**Kick-off: full-size two-legged humanoid robot**

Museums, showrooms and company lobbies are asking us for a robot that receives visitors. It walks beside them, looks at them, talks, shakes hands and carries light things. They want a human figure with legs, arms, a head and human-like hands, not a kiosk on wheels. We plan 300 a year.

Targets:
- Adult height, between 1.5 and 1.9 m. It must walk through a doorway 800 mm clear.
- No more than 70 kg with its energy supply, because of raised floors and two-person handling on a trolley.
- 3 kg carried in each hand, at any arm position.
- A palm must reach a point 1.0 m above the floor and 300 mm in front of the chest.
- Walking at about 1 m/s on hard floors and on ramps of 1 in 12, indoors and dry, at 10 to 35 °C.
- 48 V nominal, to match our chargers. 450 W mean draw when walking, and two hours on a charge.
- Any stop, by a bystander, by the minder at a distance or by a fault, must first lower the robot under control. Power to every joint must be gone within 2 s. Work to ISO 13482 and ISO 13850.
- For commissioning and transport it hangs from our gantry on two slings.

Direct cost, parts and labour, should stay under €45,000. Tooling has to pay back at this volume.

We are a robot builder with our own machining, sheet-metal and assembly shops. Regular suppliers cover castings, forgings, extrusions, composites, plastics and rubber, printing, gears, heat treatment, coatings, electronics, motors and bearings.

Please come back with a layout, the loads behind it, and an honest list of what remains to be proved.

---

**What one leg has to hold**

I size the legs for 70 kg plus 3 kg in each hand: 76 kg, or 746 N. I choose 1,700 mm of height, which gives a thigh of 365 and a shin of 357. On one leg with the knee bent 60°, the knee lies 180 mm off the line from hip to ankle, so it needs 746 × 0.180 = 134 N m. At the 30° of walking it needs 70 N m. With each leg loaded for 60% of the time, that is about 54 N m rms. Rising on both legs from 120° needs 117 N m per knee.

A size 20 strain wave set peaks at 82 N m, which is too little. A bigger one at 100:1 would need 5,600 rpm for the 336°/s I want, and it would resist being pushed back when the foot lands. I take a large, slow motor and a stepped planetary instead. The ratio is 1 + 48/12 × 60/12 = 21. The 115 mm frameless motor gives 3.3 × 21 × 0.95 = 66 N m rated and 184 peak, and needs 1,176 of its 1,300 rpm. At peak, each of the three pinions pushes the ring with about 1.9 kN on 11 mm of module 1 tooth, so all the gears are case-hardened 16MnCr5.

A knee drive at the knee would be simple. But its motor parts alone weigh 0.95 kg, and 365 mm below the hip they add 0.13 kg m² to every swing. I put it at the top of the thigh, face to face with the hip pitch drive. The 23 mm gap between them holds the thigh frame, a crank and a rod. Crank and shin lever are both 58 mm, so torque passes 1:1. The crank stands square to the rod at 60°, the middle of the −5 to 125° range. At either end it is 65° off, and the rod carries 184 / 0.058 / cos 65° = 7.5 kN. Its weakest sections, 56 mm² beside the eyes, see 134 MPa. Holding weight on a bent knee pushes the rod, so buckling governs: 8 mm thick and 365 mm between its pins, it gives way at about 14 kN, 1.8 times the peak. Crank and rod are 42CrMo4.

That force acts 19 mm from the middle of the drive's output bearing, so the bearing's equivalent load is 7.5 + 2 × 7.5 × 19/78 = 11.2 kN. I specify a full-complement crossed roller of 13.6 kN. The offset also bends the outer thigh frame, which is 12 mm thick down to 120 mm below the hip and 8 mm from there to the knee fork. I estimate 290 MPa at peak, where 7075 yields at about 480; fatigue at the windows and screw holes has to be worked out, and the frame tested. That rules out a casting, so the frames are milled from 7075 plate.

**Sharing the hip's sideways load**

On one leg, the other 62 kg hangs about 128 mm inboard of the hip: 78 N m, or 60 rms. With a level roll axis, one drive takes all of it. I tilt the roll axis 45° up to the front and the yaw axis 45° up to the back. Each then sees 78 × 0.707 = 55 N m, 43 rms, and an 85 mm motor on the same gear set gives 48 rated and 134 peak. The axes cross 72 mm behind and above the pitch axis. The roll yoke is held at both ends, by the drive and by a ball bearing about 155 mm away.

I consider a waist axis and leave it out. It would need another drive, bearing and cable passage between the hip drums, and the robot can turn by stepping. The cost aim decides this.

**Ankles without heavy feet**

Motors at the ankle would be the worst mass to swing. Two size 17 drives sit in the calf and work the heel through rods, together for pitch and opposed for roll. With 52 mm levers, pitch has 42 N m rated and 118 peak. With the rods 30.5 mm off centre, roll has 25 and 69. At 746 N, peak pitch torque holds the load up to 158 mm ahead of the ankle, while the toe reaches 180. A rod carries 59 / 0.052 = 1.1 kN with the foot level and about 1.5 kN at 45° up, against 6.8 kN for its ends. Pushed, the longer rod, 6 mm thick and 222 mm between its balls, buckles at about 2.4 kN.

**Arms that hold 3 kg straight out**

The closed hand holds its load 622 mm from the shoulder: 18 N m. An arm of 5 kg centred at 280 mm adds 14. Size 20 strain wave drives give 35 N m rated. The leg gear set behind the same 60 mm motor would give only 10. The elbow needs about 14 N m with 2 kg of forearm and hand, which suits size 17 at 21 N m; arm yaw sees the same. Forearm roll needs about 3 N m with the wrist tilted 45° and the neck needs less, and size 14 gives 7.

Two push rods in the forearm tilt the wrist, on levers of 15 and 22 mm. Pitch has 2 × 150 × 0.015 = 4.5 N m when straight. Each hand has six small drives. A link bends each fingertip with its first joint, which saves a second drive per finger. Shared evenly by four fingers at 42 mm, 3 kg takes 0.31 N m of the 0.4 rated.

**Few kinds of drive, many of each**

Outside the hands, the 24 rotary drives come in five sizes. Eight share one gear set and output bearing; another eight are the same size 17 drive, for ankles, arm yaw and elbows. That makes 2,400 a year of each, enough for jigs and bought sets at a fair price, but the three hollow-shaft housings, at 1,200 to 2,400 a year, are too few for die-casting tools when their seats and threads would still need turning. Housings are turned from 6061 and anodised. Arm and hip links are milled from 7075, the trunk's plates mostly from 6061, and the equipment plates are laser-cut.

Covers need bosses, wells and seam ribs inside, which thermoforming doesn't give, and printing would add hours of finishing. I mould most of them in PC-ABS, the large shells with 2.5 mm walls, 1.5° of draft and 0.5 mm seams. The front shin shell and both forearm shells fit left and right, which saves moulds.

**Four wires through a moving joint**

Central amplifiers would send three phases and the encoder wires for every motor through the shoulder. Each rotary drive carries its own driver board instead, so down the arm only two power cores and a CAN pair pass on, through tubes of 7 mm bore in the hollow shafts. The neck's tubes also take the head's USB and 12 V. Eleven fused chains feed all the drives. Hip leads run in loops between clips.

The 936 Wh battery slides into the back onto a blind-mate plug. A stop signal makes the robot crouch, and a safety relay opens the contactor after 1.5 s, whatever the computer does. Braking current the battery can't take goes to a 3.3 ohm resistor, 964 W at 56.4 V. Half a metre of sinking is 373 J of the 1,200 it bears.

**Building and opening it**

Each drive is built and tested alone. The pelvis comes first, with its hip drives, then the legs, the trunk frame with boards and computers, the trunk covers and battery, the head, and last the arms. For a battery change, four hatch screws and four battery screws come out.

**Check against the brief**

- Height: met, 1,700 mm.
- Doorway: met at under 550 mm with the upper arms about 5° out from vertical, to clear the chest, and the forearms forward. With arms hanging at their 17° spread it is close to 800, so it must fold them first.
- Mass: 63 kg estimated without the changes called for below; to be weighed with them.
- 3 kg a hand: met at the elbow, and at the fingers if all four share the load. To be checked at the shoulder, which has under a tenth to spare before the arms gain the locking pins called for under Stop. Missed as a continuous load at the wrist's 45° ends: the lever shrinks to about 10.2 mm and the torque to 3.1 N m, while load and hand need about 3.4. Peak force covers it briefly. The push rods must be rated for 200 N, by a finer screw in the same case: 2 × 200 × 0.0102 = 4.1 N m.
- Reach: met; the point is 536 mm from the shoulder, the palm reaches 622.
- 1 m/s and ramps: to be tested. A 1 in 12 ramp is 5°, well inside the ankle's range. Its 300°/s takes the motor's full 5,000 rpm.
- 48 V: met as the pack is rated; it has 13 cells in series, so the chargers must end at 54.6 V; whether they do has still to be checked. 450 W: missed on my estimate, which walking fills before the locking pins' coils draw anything. The robot must walk with its arms locked, to save on the 90 W that I allow for arms, hands and neck; whether that covers the coils is to be tested. Two hours: to be tested; 936 / 450 = 2.1 h takes nearly the whole charge of a new battery, and an aged one will miss it. It needs five cells in parallel, not four, for 1,170 Wh, and must be replaced at 85% of that: 995, a tenth over the 900 that two hours take. This adds 1.35 kg, and the cells must pack closer, as the bay lets the case grow by only about 10 mm.
- Stop: 1.5 s by the relay's setting; the crouch, and conformity with both standards, are to be tested. The stop button stands on a white shell, and as ISO 13850 wants yellow behind it, a yellow surround must be added. Controlled lowering is missed if the motion computer, the battery or the 12 V converter has failed: nothing stands in for them, and the joints just lose power. A standby controller, a second converter and a reserve pack ahead of the contactor must take over the crouch; the reserve has to be sized, and room found for all three in the trunk. Lowering with a leg drive, its fuse or its CAN bus dead isn't shown either: how the other joints do it has to be worked out. There are no brakes, so after the cut the robot can still tip over from its crouch, and raised arms fall. Spring-driven pins with a hand release must lock the rotors of the legs, and of the arms down to the elbow, as friction brakes would use up the weight that is left. The drives must grow to take the pins, whose strength, weight and coil draw have to be worked out.
- Gantry: met with a spreader bar that keeps the slings off the head, since the eyes stand only 90 mm from the middle and the head is 82.5 mm to a side; two M8 eyes of 1.4 kN each, against 687 N in all.
- 10 to 35 °C: to be tested; two fans cool the chest.
- Cost: not costed, so neither the €45,000 nor the tooling's payback at 300 a year is shown; parts, labour and moulds have to be priced before release. Shared drives, no waist, linked fingertips and common shells serve it.

I accept some closed corners, which the controller must guard. Ankle roll narrows near the ends of pitch, both wrist axes can't be at their ends together, and hip yaw stops at about 34° toe-inward, where the knee drum meets the pelvis. The knee drive's output bearing is rated for only 1.2 times its peak load. The controller must cap the rod's force at 4.5 kN, which makes that 13.6 / 6.7 = 2.0 and leaves 130 N m at 120°.

**Not yet safe to stop among visitors**

The model that follows has none of these changes, and all of them hold up its release. The bigger battery makes 64.4 kg, which leaves 5.6 for the rest, and the shoulder has 3 N m for what the arms gain.

design.py (build123d, millimetres) builds the pieces and their assembly, and ends with product, the parts list, where each made piece names the folder of its shop programs. Its other words: bodies: what moves as one, the first standing still; joins: how the copies of a body hold; joints: a tree, each at 0 in the pose drawn; loops: pins that close a linkage; couples: gears, screws, belts and cables; cables: drawn only; order: each copy with the way it comes from, and how far; show: about six seconds of the product at work; yearly: how many are made in a year; spec: the ratings, loads, sizes and flows of such a product; drives: what moves each axis; tools: tool points with their payload; balances: it walks, flies, swims or balances. Part 1 of 6:

FILE: design.py
"""Full-size biped humanoid: 28 body axes and two six-drive hands. +x is its left, +y its back."""
import math
from bisect import bisect
from collections import namedtuple
from contextlib import contextmanager
from functools import cache
from itertools import accumulate

from build123d import *


# ---------------------------------------------------------------- skeleton
SHOULDER_X, SHOULDER_Z, ARM_SPREAD = 195, 1340, 17
ARM_YAW_AT, ELBOW_AT, FOREARM_AT, WRIST_AT = 126, 253, 362, 522  # down the arm from the shoulder
WRIST_INSET = 5
HIP_X, LEG_X, HIP_TILT, HIP_REACH = 100, 125, 45, 102  # reach: from where roll and yaw cross to the pitch axis
HIP_Z, KNEE_Z, ANKLE_Z = 790, 425, 68
THIGH, SHIN = HIP_Z - KNEE_Z, KNEE_Z - ANKLE_Z
NECK_Z, NOD_Z = 1425, 1545

# ---------------------------------------------------------------- shop standards
WALL, SEAM, BOND, DRAFT, TRIM_DRAFT = 2.5, 0.5, 0.1, 1.5, 0.8
PITCH = {2: 0.4, 2.5: 0.45, 3: 0.5, 4: 0.7, 5: 0.8, 6: 1, 8: 1.25}
CLEAR = {2: 2.4, 2.5: 2.9, 3: 3.4, 4: 4.5, 5: 5.5, 6: 6.6, 8: 9}
HEAD = {2: 3.8, 2.5: 4.5, 3: 5.5, 4: 7, 5: 8.5, 6: 10, 8: 13}
KEY = {2: 1.5, 2.5: 2, 3: 2.5, 4: 3, 5: 4, 6: 5, 8: 6}
SINK = 2.24  # a countersunk head's diameter over its thread's
FINE, PLAY, LEAD_IN = 0.75, 0.06, 0.3  # pitch of the ring threads; play of a pilot; chamfer on turned edges
PRESS = 0.03  # interference of needle cups, bushes and large pins
SLIP = 0.03  # play of the seats that retaining compound holds: thin bearing rings and small pins bear no press
DOWEL_FIT, HEX_FIT = 0.02, 0.04  # interference of hardened dowels, and of the hexagons in the leg drives
# Every metric screw and lock ring goes in with medium thread locker; cap screws are class 12.9, the others 10.9.

ALU, ALLOY, SHEET, STEEL, GEAR_STEEL = "aluminium 6061-T6", "aluminium 7075-T6", "aluminium 5052-H32", "alloy steel 42CrMo4", "case-hardening steel 16MnCr5"
STAINLESS, PLASTIC = "stainless steel 303", "PC-ABS"
ORANGE, WHITE, BLUE = "#e8501a gloss paint", "#eef1f0 gloss paint", "#1626d8 plastic"
BLACK, GLOSS, GREY, ANODISED = "#1c1c20 plastic", "#08080a gloss plastic", "#28262a plastic", "#17171a anodised"

ADD, CUT, KEEP = Mode.ADD, Mode.SUBTRACT, Mode.INTERSECT
WAYS = {"+x": (1, 0, 0), "-x": (-1, 0, 0), "+y": (0, 1, 0), "-y": (0, -1, 0), "+z": (0, 0, 1), "-z": (0, 0, -1)}
PIECES = {}


def piece(name, **entry):
    """Enters the piece that a function builds in the parts list."""
    PIECES[name] = entry
    return cache


def made(name, material, finish, **more):
    return piece(name, folder=name.lower().replace(" ", "_"), material=material, finish=finish, **more)


def bought(name, sold_as, material, finish, grams, **more):
    return piece(name, bought=sold_as, material=material, finish=finish, grams=grams, **more)


def thread(d, start, end, male=False, pitch=None):
    return {"male": male, "d": d, "pitch": pitch or PITCH[d], "from": list(start), "to": list(end)}


def threads(where, m, depth):
    return [thread(m, p.position, (p * Pos(0, 0, -depth)).position) for p in where]


# ---------------------------------------------------------------- sketches
def polar(r, angle, about=(0, 0)):
    return about[0] + r * math.cos(math.radians(angle)), about[1] + r * math.sin(math.radians(angle))


def circle_of(pcd, count, start=0, about=(0, 0)):
    return [polar(pcd / 2, start + k * 360 / count, about) for k in range(count)]


def grid(us, vs):
    return [(u, v) for u in us for v in vs]


def both(half):
    """The whole of an outline that is symmetric about its upright axis."""
    return [*half, *((-p[0], *p[1:]) for p in reversed(half) if p[0])]


def poly(corners, radius=0):
    """A face through corners (u, v) or (u, v, corner radius)."""
    marks = []
    for k, corner in enumerate(corners):
        here, r = Vector(*corner[:2]), corner[2] if len(corner) > 2 else radius
        back, on = ((Vector(*corners[(k + step) % len(corners)][:2]) - here).normalized() for step in (-1, 1))
        half = math.acos(max(-1, back.dot(on))) / 2
        leg = r / math.tan(half)
        marks.append([here + back * leg, here + (back + on).normalized() * (r / math.sin(half) - r), here + on * leg] if r else [here])
    edges = []
    for mark, after in zip(marks, marks[1:] + marks[:1]):
        edges += [Edge.make_three_point_arc(*mark)] if len(mark) > 1 else []
        edges += [Edge.make_line(mark[-1], after[0])] if (mark[-1] - after[0]).length > 1e-6 else []
    face = Face(Wire(edges))
    return face if face.normal_at().Z > 0 else -face


def rect(u0, u1, v0, v1, radius=0):
    return poly([(u0, v0), (u1, v0), (u1, v1), (u0, v1)], radius)


def disc(d, u=0, v=0):
    return Face(Wire.make_circle(d / 2, Plane((u, v, 0))))


def lever(a, ra, b, rb):
    """Two rounds and their tangents."""
    way, spread = math.degrees(math.atan2(b[1] - a[1], b[0] - a[0])), math.degrees(math.acos((ra - rb) / math.dist(a, b)))
    tail, tip = [polar(ra, way + t, a) for t in (spread, 180, -spread)], [polar(rb, way + t, b) for t in (-spread, 0, spread)]
    return Face(Wire([Edge.make_three_point_arc(*tail), Edge.make_line(tail[2], tip[0]), Edge.make_three_point_arc(*tip), Edge.make_line(tip[2], tail[0])]))


def blend(radius, first, *others):
    """Overlapping faces as one, with a cutter's radius in the inside corners."""
    face = first.fuse(*others).clean().face()
    hollow = [v for v in face.vertices() if sum(face.is_inside((*p, 0)) for p in circle_of(0.2, 24, 4, (v.X, v.Y))) > 12]
    return face.fillet_2d(radius, hollow) if hollow else face


def gear_outline(module, teeth, shift, thinner, tip=1.0, root=1.25):
    """For each involute tooth, the first on +x, the points of its two flanks from root to tip and back."""
    pitch_r, angle = module * teeth / 2, math.radians(20)
    base, low, high = pitch_r * math.cos(angle), pitch_r + module * (shift - root), pitch_r + module * (shift + tip)
    half = (module * (math.pi / 2 + 2 * shift * math.tan(angle)) - thinner) / (2 * pitch_r) + math.tan(angle) - angle
    start = max(base, low + 0.25 * module)
    flank = [(r, math.acos(min(1, base / r))) for r in (low, start, (start + high) / 2, high)]
    flank = [(r, math.degrees(half - math.tan(a) + a)) for r, a in flank]
    return [[polar(r, k * 360 / teeth + s * a) for s in (-1, 1) for r, a in flank[::-s]] for k in range(teeth)]


def gear(*sizes, **more):
    teeth, edges = gear_outline(*sizes, **more), []
    for p, after in zip(teeth, teeth[1:] + teeth[:1]):
        edges += [Edge.make_line(p[0], p[1]), Edge.make_three_point_arc(*p[1:4]), Edge.make_line(p[3], p[4])]
        edges += [Edge.make_three_point_arc(*p[4:7]), Edge.make_line(p[6], p[7]), Edge.make_line(p[7], after[0])]
    return Face(Wire(edges))


def hexagon(flats):
    return poly(circle_of(flats / math.cos(math.pi / 6), 6))


# ---------------------------------------------------------------- features
def along(axis, faces, start, end, mode=ADD, draft=0):
    """Extrudes sketches between two levels. They are drawn in (y, z), (x, z) or (x, y) for the axes x, y and z."""
    plane = {"x": Plane.YZ.offset(start), "y": Plane.XZ.offset(-start), "z": Plane.XY.offset(start)}[axis]
    faces = faces if isinstance(faces, list) else [faces]
    way, faces = WAYS[("+" if end > start else "-") + axis], [plane * f for f in faces]
    extrude([-f if draft and f.normal_at().dot(Vector(way)) < 0 else f for f in faces], abs(end - start), dir=way, taper=draft, mode=mode, clean=False)


def round_solid(profile):
    """A profile of (diameter, z) or (diameter, z, chamfer) turned about z."""
    points = []
    for k, (d, z, *edge) in enumerate(profile):
        here = Vector(d / 2, 0, z)
        near = [Vector(p[0] / 2, 0, p[1]) for p in (profile[k - 1], profile[(k + 1) % len(profile)])]
        points += [here + (p - here).normalized() * edge[0] for p in near] if edge else [here]
    return Solid.revolve(Face(Wire.make_polygon(points)), 360, Axis.Z)


def turned(profile, where=(Location(),), mode=ADD):
    solid = round_solid(profile)
    add([p * solid for p in where], mode=mode)


def ring(bore, outside, z0, z1, edge=0):
    with BuildPart() as part:
        turned([(bore, z0), *((outside, z, edge) if edge else (outside, z) for z in (z0, z1)), (bore, z1)])
    return part.part


def spots(facing, level, points=((0, 0),)):
    """Places on a face that looks along facing, such as "-y", for holes, screws and drives."""
    origin = {"x": lambda u, v: (level, u, v), "y": lambda u, v: (u, level, v), "z": lambda u, v: (u, v, level)}[facing[1]]
    return [Plane(origin(*p), x_dir=WAYS["+y" if facing[1] == "x" else "+x"], z_dir=WAYS[facing]).location for p in points]


def spot(facing, level, u=0, v=0):
    return spots(facing, level, [(u, v)])[0]


def sunk(where, depth):
    return [p * Pos(0, 0, -depth) for p in where]


def drilled(where, d, depth):
    turned([(0, 0), (d, 0), (d, -depth), (0, -depth)], where, CUT)


def tapped(where, m, depth):
    """Blind threads; the tap drill goes three pitches deeper."""
    core, end = m - PITCH[m], depth + 3 * PITCH[m]
    turned([(0, 0), (m, 0), (m, -depth), (core, -depth), (core, -end), (0, -end - 0.18 * core)], where, CUT)


def counterbored(where, m, grip, above):
    """Clearance holes under the heads at where, and room for the heads above."""
    turned([(0, above), (HEAD[m] + 1, above), (HEAD[m] + 1, 0), (CLEAR[m], 0), (CLEAR[m], -grip), (0, -grip)], where, CUT)


def countersunk(where, m, grip, above=0):
    turned([(0, above), (SINK * m + 2 * above, above), (CLEAR[m], (CLEAR[m] - SINK * m) / 2), (CLEAR[m], -grip), (0, -grip)], where, CUT)


def mirrored(shape):
    with BuildPart() as part:
        add(shape.mirror(Plane.YZ), clean=False)
    return part.part


# ---------------------------------------------------------------- standard parts
SCREWS = {"Cap": "ISO4762 M", "Button": "ISO7380 M", "Flat": "ISO10642 M", "Tapping": "TAPPING "}
BALL_BEARINGS = {"688": (8, 16, 5), "6801": (12, 21, 5), "6902": (15, 28, 7)}
DOWELS = {2: 8, 4: 8, 6: 12}  # locating dowels: length by diameter


def make_screw(kind, m, length):
    tip = [(m, -length, 0.12 * m), (0, -length)]
    with BuildPart() as part:
        if kind == "Cap":
            turned([(0, m), (HEAD[m], m, 0.1 * m), (HEAD[m], 0), (m, 0), *tip])
            along("z", hexagon(KEY[m]), 0.45 * m, m, CUT)
        elif kind == "Button":
            turned([(0, 0.55 * m), (0.9 * m, 0.55 * m), (1.6 * m, 0.3 * m), (1.9 * m, 0.08 * m), (1.9 * m, 0), (m, 0), *tip])
            along("z", hexagon(0.8 * KEY[m]), 0.15 * m, m, CUT)
        elif kind == "Flat":
            turned([(0, 0), (SINK * m, 0), (m, (1 - SINK) * m / 2), *tip])
            along("z", hexagon(0.8 * KEY[m]), -0.44 * m, 0, CUT)
        else:
            turned([(0, 0.83 * m), (1.25 * m, 0.83 * m), (1.9 * m, 0.48 * m), (1.9 * m, 0), (m, 0), (m, 0.8 * m - length), (0.2 * m, -length), (0, -length)])
            for u, v in ((0.5, 0.1), (0.1, 0.5)):
                along("z", rect(-u * m, u * m, -v * m, v * m), 0.4 * m, m, CUT)
    return part.part


def make_bearing_ring(number, which):
    bore, outside, width = BALL_BEARINGS[number]
    race, land, recess = bore + 0.32 * (outside - bore), outside - 0.22 * (outside - bore), 0.4
    if which == "inner":
        return ring(bore, race, 0, width)
    with BuildPart() as part:
        shields = [(land, width), (land, width - recess), (race + 0.1, width - recess), (race + 0.1, recess), (land, recess), (land, 0)]
        turned([(outside, 0, LEAD_IN), (outside, width, LEAD_IN), *shields])
    return part.part


def hard_dowel(name, d, length):
    return bought(name, f"hardened dowel pin ISO 8734 {d} m6 x {length}, 60 HRC", "bearing steel", "ground steel", round(0.0062 * d * d * length, 1))


@hard_dowel("Dowel 2x8", 2, 8)
def make_dowel_2x8():
    return ring(0, 2, -4, 4, LEAD_IN)


@hard_dowel("Dowel 4x8", 4, 8)
def make_dowel_4x8():
    return ring(0, 4, -4, 4, 0.4)


@hard_dowel("Dowel 6x12", 6, 12)
def make_dowel_6x12():
    return ring(0, 6, -6, 6, 0.5)


def dowel_seats(where, d):
    """Blind holes that hold half of a dowel; the piece that it locates has slip holes."""
    drilled(where, d - DOWEL_FIT, DOWELS[d] / 2)


# ---------------------------------------------------------------- sculpted covers
# A row is (station, across from, across to, deep from, deep to, fullness): 2 is an ellipse, 6 nearly square.
# mid is the depth at which the halves part; shut tells which ends are closed.
Skin = namedtuple("Skin", "rows mid shut wall lie", defaults=(0, (False, False), WALL, "y"))
LIES = {"y": Plane.ZX, "x": Plane((0, 0, 0), x_dir=(0, 0, 1), z_dir=(1, 0, 0)), "z": Plane((0, 0, 0), x_dir=(0, 1, 0), z_dir=(0, 0, 1))}


def centred(*rows):
    return tuple((s, -half, half, *rest) for s, half, *rest in rows)


def section(row, mid):
    s, a0, a1, b0, b1, *powers = row
    centre, half, edges = (a0 + a1) / 2, (a1 - a0) / 2, []
    for high, power in zip((b0 - mid, b1 - mid), powers):
        lean = math.tan(math.radians(DRAFT)) * abs(high)
        unit = [polar(1, k * 180 / 200) for k in range(201)]
        unit = [(c / size, n / size) for c, n in unit for size in [(abs(c) ** power + abs(n) ** power) ** (1 / power)]]
        fine = [Vector(s, centre + (half - lean * n) * c, mid + high * n) for c, n in unit]
        run = [0, *accumulate((b - a).length for a, b in zip(fine, fine[1:]))]
        marks = [(bisect(run, run[-1] * k / 12) - 1, run[-1] * k / 12) for k in range(1, 12)]
        points = [fine[0], *(fine[i] + (fine[i + 1] - fine[i]) * ((at - run[i]) / (run[i + 1] - run[i])) for i, at in marks), fine[-1]]
        ways = [Vector(0, -lean, way * high).normalized() * (run[-1] / 12) for way in (1, -1)]
        edges.append(Edge.make_spline(points, ways, parameters=list(range(13)), scale=False))
    return Wire(edges)


def strides(rows):
    return [math.hypot(b[0] - a[0], max(abs(v - u) for u, v in zip(a[1:5], b[1:5]))) for a, b in zip(rows, rows[1:])]


def faired(rows):
    """Close rows on curves that pass through the given ones and never overshoot them."""
    rows = [(*r[:5], *(r[5] if isinstance(r[5], tuple) else (r[5], r[5]))) for r in rows]
    steps = strides(rows)
    rates = [[(v - u) / h for u, v in zip(a, b)] for a, b, h in zip(rows, rows[1:], steps)]
    slopes = [rates[0], *([2 * p * q / (p + q) if p * q > 0 else 0 for p, q in zip(a, b)] for a, b in zip(rates, rates[1:])), rates[-1]]
    out = []
    for k, h in enumerate(steps):
        for t in (i / math.ceil(2 * h) for i in range(math.ceil(2 * h))):
            weights = (1 + 2 * t) * (1 - t) ** 2, t * t * (3 - 2 * t), t * (1 - t) ** 2 * h, t * t * (t - 1) * h
            out.append([sum(w * v for w, v in zip(weights, ends)) for ends in zip(rows[k], rows[k + 1], slopes[k], slopes[k + 1])])
    return [*out, list(rows[-1])]


def inset(rows, depth, shut):
    """The rows of the surface that lies depth under these; it runs past an open end."""
    stations, out = [r[0] for r in rows], []
    first, last = stations[0], stations[-1]
    start, end = first + (depth if shut[0] else -1), last - (depth if shut[1] else -1)
    for row in rows:
        s = start + (row[0] - first) * (end - start) / (last - first)
        at = min(max(s, first), last)
        near = [(r, math.sqrt(max(0, depth**2 - (r[0] - at) ** 2))) for r in rows[bisect(stations, at - depth):bisect(stations, at + depth)]]
        sides = [way * min(way * r[i] - rise for r, rise in near) for i, way in ((1, -1), (2, 1), (3, -1), (4, 1))]
        out.append([s, *sides, *max(near, key=lambda n: n[1])[0][5:]])
    return out


@cache
def body(skin, depth=0):
    rows = inset(faired(skin.rows), depth, skin.shut) if depth else faired(skin.rows)
    run = [0, *accumulate(strides(rows))]
    count, sections = min(2 * len(skin.rows) + round(run[-1] / 50), 40), []
    for at in (run[-1] * k / count for k in range(count + 1)):
        i = min(bisect(run, at), len(run) - 1)
        t = (at - run[i - 1]) / (run[i] - run[i - 1])
        sections.append(LIES[skin.lie] * section([a + (b - a) * t for a, b in zip(rows[i - 1], rows[i])], skin.mid))
    solid = Solid.make_loft(sections)
    for shut, row, way in zip(skin.shut, (rows[0], rows[-1]), (-1, 1)):
        if shut:  # a closed end is drafted both ways from the parting
            ridge, fall = row[0] - 0.02 * way, 200 * way * math.tan(math.radians(TRIM_DRAFT))
            roof = [(ridge - fall, -200), (ridge, 0), (ridge - fall, 200), (ridge + 5 * way, 200), (ridge + 5 * way, -200)]
            solid = (solid - LIES[skin.lie] * Solid.extrude(Face(Wire.make_polygon([(s, -200, skin.mid + v) for s, v in roof])), (0, 400, 0))).solid()
    return solid


def grown(face, by):
    return Face(face.outer_wire().offset_2d(by))


def panel(skin, outline, axis, start, end, draft=0):
    """The part of a skin's wall that an outline covers, seen along an axis."""
    add(body(skin), clean=False)
    along(axis, outline, start, end, KEEP, draft)
    add(body(skin, skin.wall), mode=CUT, clean=False)


def half_shell(skin, outline, side, draft=0):
    """draft: for outlines that cross the skin where it is steep."""
    panel(skin, outline, skin.lie, skin.mid + side * SEAM / 2, skin.mid + side * 150, draft)


LAP = 3  # an insert's lip lies this far over its host's ledge, which sets it flush and takes the glue and any push


def rebate(skin, outline, axis, start, end, ledge, draft=0):
    """Halves the wall under an outline: a host keeps the inner half as its ledge, an insert the outer half as its lip."""
    with BuildPart(mode=Mode.PRIVATE) as waste:
        along(axis, outline, start, end, draft=draft)
        add(body(skin, skin.wall / 2 + BOND * ledge), mode=CUT if ledge else KEEP, clean=False)
    add(waste.part, mode=CUT, clean=False)


def pillars(skin, where, d, reach):
    cone = round_solid([(0, 0), (d, 0), (d + 0.02 * reach, reach), (0, reach)])
    add([s for p in where for s in ((p * cone) & body(skin, skin.wall * 0.3)).solids()], clean=False)


def bosses(skin, where, screw, depth):
    """Bosses from the wall to the places given, cored for tapping screws."""
    pillars(skin, where, 1.8 * screw, depth + 20)
    pin = round_solid([(0, 0), (0.85 * screw, 0), (0.85 * screw - 0.02 * depth, depth), (0, depth)])
    add([s for p in where for s in ((p * pin) & body(skin, skin.wall)).solids()], mode=CUT, clean=False)


def wells(skin, where, screw, reach=70):
    """Sunk seats for screws, with their floors on the places given."""
    pillars(skin, where, 2 * screw + 3.8, reach)
    turned([(0, 0), (screw + 0.4, 0), (screw + 0.4, WELL_FLOOR), (2 * screw + 0.6, WELL_FLOOR), (2 * screw + 0.6 + 0.02 * reach, reach), (0, reach)], where, CUT)


WELL_FLOOR, RIB_T, FINGER_LAP, FINGER_PLAY = 2, 1, 4, 0.25


def seam_ribs(skin, side, edges, thick=RIB_T, lap=FINGER_LAP):
    """Ribs across a side wall, each given by its free edge (x, z). They run on into the other half and keep the seam flush."""
    parting = skin.mid + side * SEAM / 2
    for x, z in edges:
        with BuildPart(mode=Mode.PRIVATE) as blade:
            along("y", rect(x, x + math.copysign(15, x), z - thick / 2, z + thick / 2), parting - side * lap, parting + side * 90, draft=-0.55)
        rib, finger = blade.part.split(Plane((0, parting, 0), z_dir=(0, side, 0)), Keep.BOTH)
        add([(rib & body(skin, skin.wall * 0.3)).solid(), (finger & body(skin, skin.wall + FINGER_PLAY)).solid()], clean=False)


def behind(where, grip):
    """Heads of screws that go through grip into the bosses at where."""
    return [p * Pos(0, 0, -grip) * Rot(180, 0, 0) for p in where]


def tray(facing, level, box, height, radius, mode=ADD, draft=3):
    """A drafted block with round corners; box is (u0, u1, v0, v1) at its foot."""
    plane = {"x": Plane.YZ.offset, "y": lambda v: Plane.XZ.offset(-v), "z": Plane.XY.offset}[facing[1]]
    lean, (u0, u1, v0, v1) = height * math.tan(math.radians(draft)), box
    top = plane(level + (height if facing[0] == "+" else -height)) * rect(u0 + lean, u1 - lean, v0 + lean, v1 - lean, radius - lean)
    loft([plane(level) * rect(*box, radius), top], ruled=True, mode=mode, clean=False)


# ---------------------------------------------------------------- frameless motors and output bearings
# over: of the magnets past the stack; lip: from the stator's bore to its end windings
Motor = namedtuple("Motor", "d stack length gap_d bore rim torque peak rpm grams over lip", defaults=(2, 1.3))
MOTOR_40 = Motor(40, 8, 15.2, 25.5, 17, 1.5, 0.1, 0.28, 5000, (29.5, 30, 22.4))
MOTOR_50 = Motor(50, 10, 17, 35, 26, 1.6, 0.31, 0.87, 5000, (62, 34, 33), 1)
MOTOR_60 = Motor(60, 10, 19, 43, 33, 1.8, 0.5, 1.4, 4000, (67.9, 70, 53.6))
MOTOR_85 = Motor(85, 23, 34, 63, 51, 2.2, 2.4, 6.7, 1600, (290.6, 170, 177), 1, 2.5)
MOTOR_115 = Motor(115, 18, 28, 87, 72, 2.8, 3.3, 9.2, 1300, (495, 230, 230), 0, 2.5)
AIR_GAP, END_GAP = 0.6, 0.5


def motor_part(name, m, k):
    material, finish = (("laminated silicon steel", "steel"), ("copper, potted", "copper"), ("steel ring with neodymium magnets", "nickel"))[k]
    return bought(name, f"frameless torque motor {m.d} x {m.stack}, bore {m.bore}, {m.torque} N m, 48 V, with thermistor", material, finish, m.grams[k])


def windings(m):
    tall = (m.length - m.stack) / 2
    with BuildPart() as part:
        for root, end in ((0, tall), (-m.stack, -m.stack - tall)):
            turned([(m.gap_d + 2 * m.lip, root), (m.d - 2 * m.rim, root), (m.d - 2 * m.rim, end, 1), (m.gap_d + 2 * m.lip, end, 1)])
    return part.part


@motor_part("Stator 40", MOTOR_40, 0)
def make_stator_40():
    return ring(MOTOR_40.gap_d, MOTOR_40.d, -MOTOR_40.stack, 0)


@motor_part("Windings 40", MOTOR_40, 1)
def make_windings_40():
    return windings(MOTOR_40)


@motor_part("Rotor 40", MOTOR_40, 2)
def make_rotor_40():
    return ring(MOTOR_40.bore, MOTOR_40.gap_d - 2 * AIR_GAP, -MOTOR_40.stack - MOTOR_40.over, MOTOR_40.over)


@motor_part("Stator 50", MOTOR_50, 0)
def make_stator_50():
    return ring(MOTOR_50.gap_d, MOTOR_50.d, -MOTOR_50.stack, 0)


@motor_part("Windings 50", MOTOR_50, 1)
def make_windings_50():
    return windings(MOTOR_50)


@motor_part("Rotor 50", MOTOR_50, 2)
def make_rotor_50():
    return ring(MOTOR_50.bore, MOTOR_50.gap_d - 2 * AIR_GAP, -MOTOR_50.stack - MOTOR_50.over, MOTOR_50.over)


@motor_part("Stator 60", MOTOR_60, 0)
def make_stator_60():
    return ring(MOTOR_60.gap_d, MOTOR_60.d, -MOTOR_60.stack, 0)


@motor_part("Windings 60", MOTOR_60, 1)
def make_windings_60():
    return windings(MOTOR_60)


@motor_part("Rotor 60", MOTOR_60, 2)
def make_rotor_60():
    return ring(MOTOR_60.bore, MOTOR_60.gap_d - 2 * AIR_GAP, -MOTOR_60.stack - MOTOR_60.over, MOTOR_60.over)


@motor_part("Stator 85", MOTOR_85, 0)
def make_stator_85():
    return ring(MOTOR_85.gap_d, MOTOR_85.d, -MOTOR_85.stack, 0)


@motor_part("Windings 85", MOTOR_85, 1)
def make_windings_85():
    return windings(MOTOR_85)


@motor_part("Rotor 85", MOTOR_85, 2)
def make_rotor_85():
    return ring(MOTOR_85.bore, MOTOR_85.gap_d - 2 * AIR_GAP, -MOTOR_85.stack - MOTOR_85.over, MOTOR_85.over)


@motor_part("Stator 115", MOTOR_115, 0)
def make_stator_115():
    return ring(MOTOR_115.gap_d, MOTOR_115.d, -MOTOR_115.stack, 0)


@motor_part("Windings 115", MOTOR_115, 1)
def make_windings_115():
    return windings(MOTOR_115)


@motor_part("Rotor 115", MOTOR_115, 2)
def make_rotor_115():
    return ring(MOTOR_115.bore, MOTOR_115.gap_d - 2 * AIR_GAP, -MOTOR_115.stack - MOTOR_115.over, MOTOR_115.over)


CROSSED = {40: (51, 5, 26), 50: (61, 5, 32), 60: (71, 5, 38), 70: (86, 8, 108)}  # bore: outside, width, grams
LEG_ROLLERS = "full complement, sealed, 13.6 kN static"


def crossed_part(name, bore, kind="sealed"):
    outside, width, grams = CROSSED[bore]
    return bought(name, f"crossed roller bearing {bore} x {outside} x {width}, {kind}", "bearing steel", "ground steel", grams / 2)


def crossed_ring(bore, which):
    outside, width, _ = CROSSED[bore]
    race = (bore + outside) / 2
    return ring(bore, race - 0.1, -width, 0) if which == "inner" else ring(race + 0.1, outside, -width, 0)


@crossed_part("Crossed roller 40 inner ring", 40)
def make_crossed_roller_40_inner_ring():
    return crossed_ring(40, "inner")


@crossed_part("Crossed roller 40 outer ring", 40)
def make_crossed_roller_40_outer_ring():
    return crossed_ring(40, "outer")


@crossed_part("Crossed roller 50 inner ring", 50)
def make_crossed_roller_50_inner_ring():
    return crossed_ring(50, "inner")


@crossed_part("Crossed roller 50 outer ring", 50)
def make_crossed_roller_50_outer_ring():
    return crossed_ring(50, "outer")


@crossed_part("Crossed roller 60 inner ring", 60)
def make_crossed_roller_60_inner_ring():
    return crossed_ring(60, "inner")


@crossed_part("Crossed roller 60 outer ring", 60)
def make_crossed_roller_60_outer_ring():
    return crossed_ring(60, "outer")


@crossed_part("Crossed roller 70 inner ring", 70, LEG_ROLLERS)
def make_crossed_roller_70_inner_ring():
    return crossed_ring(70, "inner")


@crossed_part("Crossed roller 70 outer ring", 70, LEG_ROLLERS)
def make_crossed_roller_70_outer_ring():
    return crossed_ring(70, "outer")


# ---------------------------------------------------------------- hollow-shaft drives of arms, neck and ankles
# The output face lies on z = 0 and the drive below it. A link's ring bolts to the step in the housing.
Wave = namedtuple("Wave", "size motor spline_d spline_w spline_pcd spline_n teeth_d boss floor length out_pcd out_m dowel board_d rated peak grams")
Boss = namedtuple("Boss", "d pcd count m")  # of the flexspline, with its screws
SIZE_14 = Wave(14, MOTOR_40, 50, 6, 44, 6, 35.6, Boss(23, 17, 6, 4), -31.5, 68, 28, 3, 2, 40, 7, 19, (45, 18, 22))
SIZE_17 = Wave(17, MOTOR_50, 60, 6.5, 54, 12, 43.2, Boss(27.5, 19, 6, 5), -35, 72, 38, 4, 4, 50, 21, 59, (75, 30, 38))
SIZE_20 = Wave(20, MOTOR_60, 70, 7.5, 62, 12, 50.8, Boss(32.5, 24, 8, 5), -36, 76, 44, 4, 4, 50, 35, 82, (130, 56, 72))
FLANGE_T, CUP_BOSS_T, NOSE_Z, RACE_Z, RACE_END = 7, 4, -2, -6.5, -11.5
WEB_T, STEP_T, RELIEF, CAP_T, SHIELD_T, BOARD_T = 6, 8.5, 1.5, 6.5, 6.5, 1.6
SHAFT_D, SHAFT_BORE, SHAFT_FLAT, TUBE_D, TUBE_BORE = 12, 9, 5.5, 8, 7
JOURNAL, BEARING_SEAT, PHASE_ANGLES = SHAFT_D - SLIP, 21 + SLIP, (100, 190, 280)
CUP_PILOT, LINK_PILOT, TUBE_BUSH = 1, 1, 5
CONE_SINK, CONE_DRAW, CONE_HOLE = 0.25, 0.25, 2.8  # the cone screws lie this far under the outside, and have this much draw; the metal stack strays 0.1
CORD, CORD_SEAT = 1.5, 1.2  # the O-ring under the board: squeezed 0.3, of which the board's thickness takes or gives 0.15
SOCKET_BOARD_D, SOCKET_BOARD_T, SOCKET_BOARD_HOLES, CAP_WALL, CAP_BORE = 38, 1, grid((13,), (-9.5, 9.5)), 1.4, 14
HEADER_R, HEADER_BODY, HEADER_PINS, HEADER_T = 12.5, (-2, 2, -4, 4), grid((-1, 1), (-3, -1, 1, 3)), 1.5
# Every drive takes two XT30U 2+2 plugs, one for each lead. The sizes run from the socket's middle toward its mouth.
PLUG_END, PLUG_SLIDE, PLUG_T, SOCKET_HALF, SOCKET_LEGS = 14, 6, 5.5, 6.25, -2.5
SOCKET_POLES, POLE_HOLE = grid([SOCKET_LEGS], (-4, 1)), 1.9
PLUG_KEY = poly([(-5, 0.7), (5, 0.7), (5, 3.3), (3.5, 4.8), (-5, 4.8)])
SOCKET_X, SOCKET_Y = 3, 11.25  # on either side of the cable tube, with their mouths toward -x


def step_z(d):
    return d.floor - STEP_T


def stack_z(d):
    return d.floor - WEB_T - END_GAP - (d.motor.length - d.motor.stack) / 2


def rear_bearing_z(d):
    return stack_z(d) - d.motor.stack - d.motor.over - 0.5


def board_z(d):
    return CAP_T - d.length


def wave_sockets(d):
    return [p * Rot(0, 0, 180) for p in spots("-z", -d.length, grid([SOCKET_X], (-SOCKET_Y, SOCKET_Y)))]


def mount_holes(d):
    return circle_of(d.spline_d + 2, 6, 30)


def spline_holes(d):
    return circle_of(d.spline_pcd, d.spline_n, 15 if d.spline_n > 6 else 0)


def spline_screw(d):
    return 10 if d is SIZE_14 else 12


def boss_screws(d):
    return spots("-z", -FLANGE_T - CUP_BOSS_T, circle_of(d.boss.pcd, d.boss.count, 22.5))


def lead_hole_r(d):
    return d.board_d / 2 - 4.75


def cap_screws(d, under=0):
    """Round the housing's back, at a depth under its outside."""
    return [Rot(0, 0, a) * spot("+x", d.motor.d / 2 + 3 - under, 0, 3.2 - d.length) for a in (60, 180, 300)]


def out_dowels(d, place=Location()):
    """They let a link go on one way only, and carry torque; the output encoder is zeroed to them on the test stand."""
    return [place * p for p in spots("+z", 0, DRUM_DOWELS if isinstance(d, Drum) else [polar(d.out_pcd / 2, 22.5)])]


def wave_housing_threads(d):
    return [thread(d.spline_d + 2, (0, 0, NOSE_Z), (0, 0, RACE_Z + RELIEF), pitch=FINE)]


def wave_housing(d):
    c, m, shield = d.spline_d, d.motor.d, board_z(d) + SHIELD_T
    with BuildPart() as part:
        outside = [(c + 8, NOSE_Z, 0.5), (c + 8, step_z(d), LEAD_IN), (m + 6, step_z(d)), (m + 6, -d.length, 0.5)]
        rear = [(m + 1, -d.length, LEAD_IN), (m + 1, shield)]
        motor = [(m + 0.05, shield, 0.15), (m + 0.05, stack_z(d)), (m - 2, stack_z(d)), (m - 2, d.floor - WEB_T), (BEARING_SEAT, d.floor - WEB_T, LEAD_IN)]
        web = [(BEARING_SEAT, d.floor - 1.5), (18, d.floor - 1.5), (18, d.floor - 0.5), (d.teeth_d + 2, d.floor - 0.5), (d.teeth_d + 2, d.floor)]
        front = [(c + 0.02, d.floor), (c + 0.02, RACE_END), (c + 1 + SLIP, RACE_END), (c + 1 + SLIP, RACE_Z, LEAD_IN), (c + 2.4, RACE_Z), (c + 2.4, RACE_Z + RELIEF)]
        turned([*outside, *rear, *motor, *web, *front, (c + 2, RACE_Z + RELIEF), (c + 2, NOSE_Z)])
        tapped(spots("+z", d.floor, spline_holes(d)), 3, spline_screw(d) - d.spline_w + 1)
        tapped(spots("-z", step_z(d), mount_holes(d)), 3, 6)
        drilled(cap_screws(d), 3, 4)  # tapped
    return part.part


def wave_flange(d):
    seat, cup = d.spline_d - 10, d.teeth_d + 1.4
    with BuildPart() as part:
        rim = [(seat - SLIP, 0, LEAD_IN), (seat - SLIP, RACE_END), (seat + 3, RACE_END), (seat + 3, RACE_END - 1.5), (cup, RACE_END - 1.5)]
        pilot = [(cup, -FLANGE_T - CUP_PILOT), (d.boss.d + 0.02, -FLANGE_T - CUP_PILOT, 0.2), (d.boss.d + 0.02, -FLANGE_T)]  # centres the flexspline
        turned([(TUBE_D + 0.05, 0), *rim, *pilot, (TUBE_D + 0.05, -FLANGE_T)])
        drilled(spots("+z", 0, circle_of(d.out_pcd, 8)), d.out_m, FLANGE_T + CUP_PILOT)  # tapped, for the link
        drilled(sunk(boss_screws(d), CUP_BOSS_T), d.boss.m, FLANGE_T)  # tapped, for the flexspline
        dowel_seats(out_dowels(d), d.dowel)
    return part.part


def clamp_sleeve(d):
    """The link's screws clamp the crossed roller's inner ring through it."""
    return ring(d.spline_d - 10 + SLIP, d.spline_d - 7, RACE_Z, -LINK_PILOT)


def lock_ring(d):
    c = d.spline_d
    with BuildPart() as part:
        turned([(c - 6.4, NOSE_Z), (c + 2, NOSE_Z, 0.5), (c + 2, RACE_Z, 0.5), (c - 3, RACE_Z), (c - 3, RACE_Z + 0.5), (c - 6.4, RACE_Z + 0.5)])
        drilled(spots("+z", NOSE_Z, circle_of(c - 2.7, 2)), 1.6, 2.5)  # for a pin spanner
    return part.part


def rotor_shaft(d):
    top, shoulder, rotor, rear, seat = d.floor + d.spline_w - 0.5, d.floor - 6.5, stack_z(d) + d.motor.over, rear_bearing_z(d), d.motor.bore - SLIP
    with BuildPart() as part:
        front = [(SHAFT_BORE, top), (JOURNAL, top, LEAD_IN), (JOURNAL, shoulder), (14, shoulder), (14, rotor + 1), (seat + 2, rotor + 1), (seat + 2, rotor)]
        turned([*front, (seat, rotor), (seat, rear + 0.5, LEAD_IN), (14, rear + 0.5), (14, rear), (JOURNAL, rear), (JOURNAL, board_z(d) + 1.8, LEAD_IN), (SHAFT_BORE, board_z(d) + 1.8)])
        along("z", rect(SHAFT_FLAT, SHAFT_D, -SHAFT_D, SHAFT_D), d.floor, top, CUT)  # the flat drives the wave generator
    return part.part


def end_shield(d):
    back, rim = board_z(d), d.motor.d + 1 - 0.03
    with BuildPart() as part:
        front = [(BEARING_SEAT, rear_bearing_z(d) - 0.2, LEAD_IN), (25, rear_bearing_z(d) - 0.2), (25, back + SHIELD_T), (rim, back + SHIELD_T)]
        cord = [(d.board_d, back), (d.board_d, back + CORD_SEAT), (d.board_d - 2 * CORD, back + CORD_SEAT), (d.board_d - 2 * CORD, back + 3.8)]
        turned([*front, (rim, back), *cord, (BEARING_SEAT, back + 3.8)])
        drilled(spots("+z", back + SHIELD_T, [polar(lead_hole_r(d), a) for a in PHASE_ANGLES]), 4.5, SHIELD_T)  # phase leads, over their pads
    return part.part


def rear_cap(d):
    """Three cone points clock it and draw its lip onto the end shield, metal to metal. An O-ring presses the driver board onto its ledge."""
    back, end, rim = board_z(d), -d.length, d.motor.d + 1 - SLIP
    floor = end + SOCKET_BOARD_T
    inside, legs = floor + CAP_WALL, SOCKET_X - SOCKET_LEGS
    with BuildPart() as part:
        recess = [(SOCKET_BOARD_D + 0.4, end), (SOCKET_BOARD_D + 0.4, floor), (CAP_BORE, floor)]
        room = [(CAP_BORE, inside), (d.board_d - 2.5, inside), (d.board_d - 2.5, back - BOARD_T)]
        turned([(d.board_d, back - BOARD_T), (d.board_d, back), (rim, back), (rim, end, LEAD_IN), *recess, *room])
        along("z", [rect(legs, HEADER_R + 3, -5, 5, 1.6), lever((legs, -SOCKET_Y - 4), 2.3, (legs, SOCKET_Y + 4), 2.3)], floor, inside, CUT)  # header, and the sockets' legs
        drilled(spots("-z", floor, SOCKET_BOARD_HOLES), 2, CAP_WALL)  # tapped
        drilled([Pos(0, 0, -CONE_DRAW) * p for p in cap_screws(d)], CONE_HOLE, 3.4)  # set back, so that the cones bear on their front edges
    return part.part


def board_ring(d):
    with BuildPart() as part:
        Torus((d.board_d - CORD) / 2, CORD / 2)
    return part.part


def wave_part(name, d, k):
    material = ("cast iron", "alloy steel", "bearing steel")[k]
    return bought(name, f"strain wave reducer, cup component set {d.size}, 100 to 1, hollow bore 12", material, "bright steel", d.grams[k])


def circular_spline(d):
    with BuildPart() as part:
        add(ring(d.teeth_d + 0.1, d.spline_d, d.floor, d.floor + d.spline_w, 0.5))
        drilled(spots("-z", d.floor, spline_holes(d)), 3.5, d.spline_w)
    return part.part


def flexspline(d):
    cup, boss, inner, floor = d.teeth_d - 0.3, d.boss.d, -FLANGE_T - CUP_BOSS_T, -FLANGE_T - CUP_PILOT - 0.5
    with BuildPart() as part:
        wall = [(cup, floor, 1.5), (cup, d.floor), (cup - 1.2, d.floor), (cup - 1.2, floor - 0.6, 1.2)]
        turned([(11, -FLANGE_T), (boss, -FLANGE_T), (boss, floor), *wall, (boss, floor - 0.6), (boss, inner), (11, inner)])
        drilled(boss_screws(d), CLEAR[d.boss.m], CUP_BOSS_T)
    return part.part


def input_hub(d, across):
    with BuildPart() as part:
        along("z", disc(across), d.floor, d.floor + d.spline_w - 0.5)
        along("z", (disc(SHAFT_D + 0.03) & rect(-SHAFT_D, SHAFT_FLAT + 0.03, -SHAFT_D, SHAFT_D)).face(), d.floor, 0, CUT)
    return part.part


@made("Drive housing 14", ALU, ANODISED, threads=wave_housing_threads(SIZE_14))
def make_drive_housing_14():
    return wave_housing(SIZE_14)


@made("Output flange 14", ALLOY, "aluminium")
def make_output_flange_14():
    return wave_flange(SIZE_14)


@made("Lock ring 14", ALU, ANODISED, threads=[thread(SIZE_14.spline_d + 2, (0, 0, NOSE_Z), (0, 0, RACE_Z), True, FINE)])
def make_lock_ring_14():
    return lock_ring(SIZE_14)


@made("Rotor shaft 14", STAINLESS, "stainless steel")
def make_rotor_shaft_14():
    return rotor_shaft(SIZE_14)


@made("End shield 14", ALU, "aluminium")
def make_end_shield_14():
    return end_shield(SIZE_14)


@made("Clamp sleeve 14", ALLOY, "aluminium")
def make_clamp_sleeve_14():
    return clamp_sleeve(SIZE_14)


@made("Rear cap 14", ALU, ANODISED)
def make_rear_cap_14():
    return rear_cap(SIZE_14)


@made("Cable tube 14", "stainless steel 304", "stainless steel")
def make_cable_tube_14():
    return ring(TUBE_BORE, TUBE_D, 2 - SIZE_14.length, -1)


@wave_part("Circular spline 14", SIZE_14, 0)
def make_circular_spline_14():
    return circular_spline(SIZE_14)


@wave_part("Flexspline 14", SIZE_14, 1)
def make_flexspline_14():
    return flexspline(SIZE_14)


@wave_part("Wave generator 14", SIZE_14, 2)
def make_wave_generator_14():
    return input_hub(SIZE_14, SIZE_14.teeth_d - 1.9)


@made("Drive housing 17", ALU, ANODISED, threads=wave_housing_threads(SIZE_17))
def make_drive_housing_17():
    return wave_housing(SIZE_17)


@made("Output flange 17", ALLOY, "aluminium")
def make_output_flange_17():
    return wave_flange(SIZE_17)


@made("Lock ring 17", ALU, ANODISED, threads=[thread(SIZE_17.spline_d + 2, (0, 0, NOSE_Z), (0, 0, RACE_Z), True, FINE)])
def make_lock_ring_17():
    return lock_ring(SIZE_17)


@made("Rotor shaft 17", STAINLESS, "stainless steel")
def make_rotor_shaft_17():
    return rotor_shaft(SIZE_17)


@made("End shield 17", ALU, "aluminium")
def make_end_shield_17():
    return end_shield(SIZE_17)


@made("Clamp sleeve 17", ALLOY, "aluminium")
def make_clamp_sleeve_17():
    return clamp_sleeve(SIZE_17)


@made("Rear cap 17", ALU, ANODISED)
def make_rear_cap_17():
    return rear_cap(SIZE_17)


@made("Cable tube 17", "stainless steel 304", "stainless steel")
def make_cable_tube_17():
    return ring(TUBE_BORE, TUBE_D, 2 - SIZE_17.length, -1)


@wave_part("Circular spline 17", SIZE_17, 0)
def make_circular_spline_17():
    return circular_spline(SIZE_17)


@wave_part("Flexspline 17", SIZE_17, 1)
def make_flexspline_17():
    return flexspline(SIZE_17)


@wave_part("Wave generator 17", SIZE_17, 2)
def make_wave_generator_17():
    return input_hub(SIZE_17, SIZE_17.teeth_d - 1.9)


@made("Drive housing 20", ALU, ANODISED, threads=wave_housing_threads(SIZE_20))
def make_drive_housing_20():
    return wave_housing(SIZE_20)


@made("Output flange 20", ALLOY, "aluminium")
def make_output_flange_20():
    return wave_flange(SIZE_20)


@made("Lock ring 20", ALU, ANODISED, threads=[thread(SIZE_20.spline_d + 2, (0, 0, NOSE_Z), (0, 0, RACE_Z), True, FINE)])
def make_lock_ring_20():
    return lock_ring(SIZE_20)


@made("Rotor shaft 20", STAINLESS, "stainless steel")
def make_rotor_shaft_20():
    return rotor_shaft(SIZE_20)


@made("End shield 20", ALU, "aluminium")
def make_end_shield_20():
    return end_shield(SIZE_20)


@made("Clamp sleeve 20", ALLOY, "aluminium")
def make_clamp_sleeve_20():
    return clamp_sleeve(SIZE_20)


@made("Rear cap 20", ALU, ANODISED)
def make_rear_cap_20():
    return rear_cap(SIZE_20)


@made("Cable tube 20", "stainless steel 304", "stainless steel")
def make_cable_tube_20():
    return ring(TUBE_BORE, TUBE_D, 2 - SIZE_20.length, -1)


@wave_part("Circular spline 20", SIZE_20, 0)
def make_circular_spline_20():
    return circular_spline(SIZE_20)


@wave_part("Flexspline 20", SIZE_20, 1)
def make_flexspline_20():
    return flexspline(SIZE_20)


@wave_part("Wave generator 20", SIZE_20, 2)
def make_wave_generator_20():
    return input_hub(SIZE_20, SIZE_20.teeth_d - 1.9)


@bought("Cone set screw M3x3", "cone point set screw ISO 4027 M3 x 3", "alloy steel", "blackened steel", 0.1, threads=[thread(3, (0, 0, 0), (0, 0, -2.4), True)])
def make_cone_set_screw():
    with BuildPart() as part:
        turned([(0, 0), (3, 0, 0.2), (3, -1.9), (0.8, -3), (0, -3)])
        along("z", hexagon(1.5), -1.2, 0, CUT)
    return part.part


@bought("Tube bush", "dry-running polymer bush 8 x 9 x 5, 3 m/s", "PPS with PTFE", "beige plastic", 0.1)
def make_tube_bush():  # centres the cable tube at its encoder ring
    return ring(TUBE_D + 0.05, SHAFT_BORE + PRESS, 0, TUBE_BUSH)


@bought("Motor encoder ring", "encoder ring magnet 18 x 12 x 0.8, N42SH, 7 pole pairs on its face", "neodymium", "nickel", 0.8)
def make_motor_encoder_ring():  # the sensor lies under its rim, where the field turns in the board's plane; the motors have 7, 14 or 21 pole pairs
    return ring(SHAFT_D + 0.04, 18, 0, 0.8)


@bought("Output encoder ring", "diametric ring magnet 13 x 8 x 2.5, N42SH, for an absolute encoder", "neodymium", "nickel", 1.5)
def make_output_encoder_ring():
    return ring(TUBE_D + 0.04, 13, 0, 2.5)


@bought("O-ring 40", "O-ring 37 x 1.5, silicone 50 Shore A", "silicone", "red rubber", 0.3)
def make_o_ring_40():
    return board_ring(SIZE_14)


@bought("O-ring 50", "O-ring 47 x 1.5, silicone 50 Shore A", "silicone", "red rubber", 0.3)
def make_o_ring_50():
    return board_ring(SIZE_17)


@bought("Arm drive socket", "keyed right-angle socket XT30U 2+2, 48 V 20 A, 40 A for a minute, and CAN", "PA6 and brass", BLACK, 2)
def make_arm_drive_socket():
    with BuildPart() as part:
        along("z", rect(-5, 5, -SOCKET_HALF, SOCKET_HALF, 0.5), 0, PLUG_T)
        along("x", PLUG_KEY, -0.5, 5, CUT)
    return part.part


@bought("Drive plug", "keyed plug XT30U 2+2, 48 V 20 A, 40 A for a minute, and CAN", "PA6 and brass", BLACK, 2)
def make_drive_plug():
    with BuildPart() as part:
        along("x", PLUG_KEY, 0, 5)
        along("x", rect(-5.7, 5.7, 0.2, PLUG_T, 1), 5, PLUG_END)
    return part.part


@bought("Pin header", "low-profile pin header 2 x 4, pitch 2, 4 A a pin", "LCP and bronze", BLACK, 0.2)
def make_pin_header():  # three pins a pole carry this drive's own 9 A at most
    with BuildPart() as part:
        along("z", rect(*HEADER_BODY), 0, HEADER_T)
        along("z", [Pos(*p) * rect(-0.25, 0.25, -0.25, 0.25) for p in HEADER_PINS], HEADER_T, HEADER_T + 2.2)
    return part.part


@bought("Header socket", "low-profile socket strip 2 x 4, pitch 2, 4 A a pin", "LCP and bronze", BLACK, 0.2)
def make_header_socket():
    with BuildPart() as part:
        along("z", rect(*HEADER_BODY) - [Pos(*p) * rect(-0.25, 0.25, -0.25, 0.25) for p in HEADER_PINS], 0, 2.2)
    return part.part


@made("Socket board", "FR4", "green")
def make_socket_board():  # the chain's current passes on it from socket to socket
    with BuildPart() as part:
        add(ring(TUBE_D + 2, SOCKET_BOARD_D, 0, SOCKET_BOARD_T))
        drilled(spots("-z", 0, SOCKET_BOARD_HOLES), 2.2, SOCKET_BOARD_T)
    return part.part


@made("Driver board 40", "FR4", "green")
def make_driver_board_40():
    return ring(TUBE_D + 1, SIZE_14.board_d - 0.2, 0, BOARD_T)


@made("Driver board 50", "FR4", "green")
def make_driver_board_50():
    return ring(TUBE_D + 1, SIZE_17.board_d - 0.2, 0, BOARD_T)

# ---------------------------------------------------------------- planetary drives of hips and knees
# One stepped-planet set serves both sizes: the sun turns three wheels, whose pinions roll in the fixed ring, 21 to 1.
# The gears run in 20 g of EP lithium grease, NLGI 1, shut in by the sealed crossed roller, the grease wall and its shaft seal.
Drum = namedtuple("Drum", "name motor flange_d joint_pcd stack_z back_z dowel", defaults=(6,))
HIP_DRUM = Drum("Hip", MOTOR_85, 124, 114, -43, -79)
THIGH_DRUM = Drum("Thigh", MOTOR_115, 135, 125, -33.5, -60.5)
Teeth = namedtuple("Teeth", "module count shift")
SUN, WHEEL, PINION, ANNULUS, BACKLASH = Teeth(0.8, 12, 0.4), Teeth(0.8, 48, -0.4), Teeth(1, 12, 0.4), Teeth(1, 60, 0.4), 0.08
PLANET_R = SUN.module * (SUN.count + WHEEL.count) / 2
LEG_RATIO, LEG_EFFICIENCY = 1 + WHEEL.count / SUN.count * ANNULUS.count / PINION.count, 0.95
PLANETS, POSTS = circle_of(2 * PLANET_R, 3), circle_of(2 * PLANET_R, 3, 60)
DRUM_D, DRUM_NOSE, DRUM_SEAT, DRUM_JOINT, DRUM_FLANGE = 104, -1.5, -19, -25, -30
DRUM_MOUNT, DRUM_OUT, ANNULUS_HOLES = circle_of(114, 8, 22.5), circle_of(58, 6, 30), circle_of(92.5, 12, 15)
DRUM_RACE, DRUM_COLLAR, DRUM_DOWELS = -3, 73.6, [polar(28, 60), polar(28, -60)]  # a link's collar clamps the inner ring's face
CARRIER_D, CARRIER_Z, ANNULUS_Z, WHEEL_Z, WHEEL_W, PLATE_Z, PLATE_T, HUB_TOP, SUN_END = 70, -12.5, -11, -24.5, 6, -31, 8, -41.7, -50.2
PINION_HEX, SUN_HEX, ROD_BUSH, THIGH_GROOVES = 8.5, 6.8, 3, (-35, -39)
CASE_BORE, BAFFLE_T, BAFFLE_STEP, BAFFLE_END, SEAL_T = 99, 1.2, -32.5, -40.9, 3
POST_D, POST_SPIGOT, PEDESTAL_D, PEDESTAL_HALF, SUN_JOURNAL = 8, 1.5, 58, 24, 8 - SLIP
ANNULUS_T, ANNULUS_SPAN, ANNULUS_FORM = 5, (-24, -13), {"tip": 1.25, "root": 0.85}
LID_D, LID_T, LID_BORE, LID_POST = 101, 2.5, 82, 4
LID_HOLES, LEG_BOARD_HOLES, SOCKET_AT, SOCKET_PINS = circle_of(92, 6, 30), circle_of(68, 3, 60), 17, (9, 3.5)
LEG_MOUTHS, LID_WINDOW, CLAMP_T = (-6.5, 6.5), (SOCKET_AT - 6.5, SOCKET_AT + 21, -14, 14), 2
CLAMP_HOLES = [LID_HOLES[0], LID_HOLES[-1]]
ANVIL_WAY, ROD_BORE, ROD_PLUG_D, ROD_PLUG_Z = 7.5, 2.55, 9, -5.5
GUARD_T, GUARD_GAP, GUARD_BORE = 1, 0.7, 25


def drum_board_z(d):
    return d.back_z + LID_POST + BOARD_T


def gear_case(d):
    f = d.flange_d
    with BuildPart() as part:
        outside = [(DRUM_D, DRUM_NOSE, 0.8), (DRUM_D, DRUM_SEAT), (f, DRUM_SEAT, 0.5), (f, DRUM_JOINT + 2), (f - 3, DRUM_JOINT + 2), (f - 3, DRUM_JOINT, LEAD_IN)]
        turned([(80, DRUM_NOSE), *outside, (CASE_BORE, DRUM_JOINT, 0.5), (CASE_BORE, ANNULUS_Z), (86 + SLIP, ANNULUS_Z, LEAD_IN), (86 + SLIP, DRUM_RACE), (80, DRUM_RACE)])
        tapped(spots("-z", ANNULUS_Z, ANNULUS_HOLES), 3, 6)
        countersunk(spots("+z", DRUM_SEAT, circle_of(d.joint_pcd, 4)), 3, 6)
        drilled(spots("+z", DRUM_SEAT, DRUM_MOUNT), CLEAR[4] if d is HIP_DRUM else 4, 6)  # tapped in the thigh size
    return part.part


def drum_collar(d):
    return [(d.flange_d - 3 + PLAY, DRUM_JOINT), (d.flange_d - 3 + PLAY, DRUM_JOINT + 1.8), (d.flange_d, DRUM_JOINT + 1.8)]


@made("Hip motor housing", ALU, ANODISED)
def make_hip_motor_housing():
    d, seat, flutes = HIP_DRUM, HIP_DRUM.stack_z - MOTOR_85.stack, 48
    with BuildPart() as part:
        outside = [(d.flange_d, DRUM_FLANGE, 0.5), (DRUM_D, DRUM_FLANGE), (DRUM_D, d.back_z, 1)]
        bore = [(LID_BORE, d.back_z, LEAD_IN), (LID_BORE, seat), (85.05, seat), (85.05, -36, 0.5), (94, -36), (94, DRUM_JOINT - RELIEF), (103, DRUM_JOINT - RELIEF), (103, DRUM_JOINT)]
        turned([*drum_collar(d), *outside, *bore])
        along("z", [disc(6.4, *p) for p in circle_of(DRUM_D + 4.4, flutes)], d.back_z, d.back_z + 24, CUT)  # cooling flutes
        drilled(spots("+z", DRUM_JOINT, DRUM_MOUNT), CLEAR[4], 5)
        drilled(spots("+z", DRUM_JOINT, circle_of(d.joint_pcd, 4)), 3, 5)
        tapped(spots("-z", d.back_z, LID_HOLES), 3, 6)
    return part.part


@made("Thigh motor housing", ALU, ANODISED)
def make_thigh_motor_housing():
    d, seat, floor = THIGH_DRUM, THIGH_DRUM.stack_z - MOTOR_115.stack, THIGH_DRUM.back_z + 3.5
    with BuildPart() as part:
        grooves = [(d.flange_d - deep, z - on) for z in THIGH_GROOVES for deep, on in ((0, 0), (2, 0), (2, RELIEF), (0, RELIEF))]
        outside = [*grooves, (d.flange_d, -43, 0.8), (121, -43), (121, d.back_z, 4)]
        bore = [(LID_BORE, d.back_z, LEAD_IN), (LID_BORE, floor), (111.5, floor), (111.5, seat), (115.05, seat), (115.05, DRUM_JOINT - RELIEF, 0.5), (119, DRUM_JOINT - RELIEF), (119, DRUM_JOINT)]
        turned([*drum_collar(d), *outside, *bore])
        tapped(spots("+z", DRUM_JOINT, circle_of(d.joint_pcd, 4)), 3, 6)
        drilled(spots("-z", d.back_z, LID_HOLES), 3, 3.5)
    return part.part


def rotor_hub(d):
    seat, top, end, tip = d.motor.bore - SLIP, HUB_TOP, d.stack_z - d.motor.stack + 1, drum_board_z(d) + 1.8
    with BuildPart() as part:
        nose = [(18, tip + 0.8), (SHAFT_D, tip + 0.8), (SHAFT_D, tip), (9, tip), (9, SUN_END), (0, SUN_END)]
        turned([(0, top), (seat, top, 0.5), (seat, end, LEAD_IN), (seat - 5, end), (seat - 5, top - 3), (18, top - 3), *nose])
        along("z", hexagon(SUN_HEX - HEX_FIT), SUN_END, top, CUT)  # pressed on the sun up to its shoulder
        drilled(spots("+z", top, circle_of(d.motor.bore / 2 + 6.5, 6)), 10, 3)
    return part.part


@made("Hip gear case", ALU, ANODISED)
def make_hip_gear_case():
    return gear_case(HIP_DRUM)


@made("Hip rotor hub", ALLOY, "aluminium")
def make_hip_rotor_hub():
    return rotor_hub(HIP_DRUM)


@made("Hip encoder rod", "stainless steel 304", "stainless steel")
def make_hip_encoder_rod():
    return ring(0, 2.5, drum_board_z(HIP_DRUM) + 1.8, -1)


@made("Thigh gear case", ALU, ANODISED)
def make_thigh_gear_case():
    return gear_case(THIGH_DRUM)


@made("Thigh rotor hub", ALLOY, "aluminium")
def make_thigh_rotor_hub():
    return rotor_hub(THIGH_DRUM)


@made("Thigh encoder rod", "stainless steel 304", "stainless steel")
def make_thigh_encoder_rod():
    return ring(0, 2.5, drum_board_z(THIGH_DRUM) + 1.8, -1)


@made("Ring gear", GEAR_STEEL, "steel")
def make_ring_gear():  # case-hardened like its pinions
    with BuildPart() as part:
        rim = [(CASE_BORE - PLAY, ANNULUS_Z, LEAD_IN), (CASE_BORE - PLAY, ANNULUS_Z - ANNULUS_T), (78, ANNULUS_Z - ANNULUS_T), (72, -19), (72, -24, LEAD_IN)]
        turned([(0, -13), (80, -13), (80, ANNULUS_Z), *rim, (0, -24)])
        along("z", gear(*ANNULUS, -BACKLASH, **ANNULUS_FORM), *ANNULUS_SPAN, CUT)
        drilled(spots("+z", ANNULUS_Z, ANNULUS_HOLES), CLEAR[3], ANNULUS_T)
    return part.part


@made("Planet carrier", ALLOY, "aluminium")
def make_planet_carrier():
    with BuildPart() as part:
        turned([(0, 0), (CARRIER_D - SLIP, 0, 0.5), (CARRIER_D - SLIP, ANNULUS_Z), (75, ANNULUS_Z), (75, CARRIER_Z), (0, CARRIER_Z)])
        sector = poly([polar(18, -PEDESTAL_HALF), polar(36, -PEDESTAL_HALF), polar(36, PEDESTAL_HALF), polar(18, PEDESTAL_HALF)])
        along("z", [Rot(0, 0, a) * (disc(PEDESTAL_D) & sector).face() for a in (60, 180, 300)], ANNULUS_SPAN[0], CARRIER_Z)  # pedestals between the pinions
        along("z", [disc(POST_D - SLIP, *p) for p in POSTS], PLATE_Z - POST_SPIGOT, ANNULUS_SPAN[0])
        drilled(spots("-z", CARRIER_Z, PLANETS), 12 - PRESS, 8)  # needle bearings
        drilled(spots("-z", CARRIER_Z), 16 + SLIP, 5)  # the sun's front bearing
        drilled(spots("-z", CARRIER_Z), 12.5, 6)
        drilled(spots("+z", 0), ANVIL_WAY, 7)  # an anvil backs the sun through it while the rotor hub is pressed on
        drilled(spots("+z", 0), ROD_PLUG_D, -ROD_PLUG_Z)
        tapped(spots("-z", PLATE_Z - POST_SPIGOT, POSTS), 4, 13)
        drilled(spots("+z", 0, DRUM_OUT), 5, -CARRIER_Z)  # tapped, for the link
        dowel_seats(out_dowels(HIP_DRUM), HIP_DRUM.dowel)
    return part.part


@made("Rod holder", ALU, "aluminium")
def make_rod_holder():  # carries the encoder rod, and shuts the anvil's way
    return ring(ROD_BORE, ROD_PLUG_D - PLAY, ROD_PLUG_Z, -0.5, LEAD_IN)
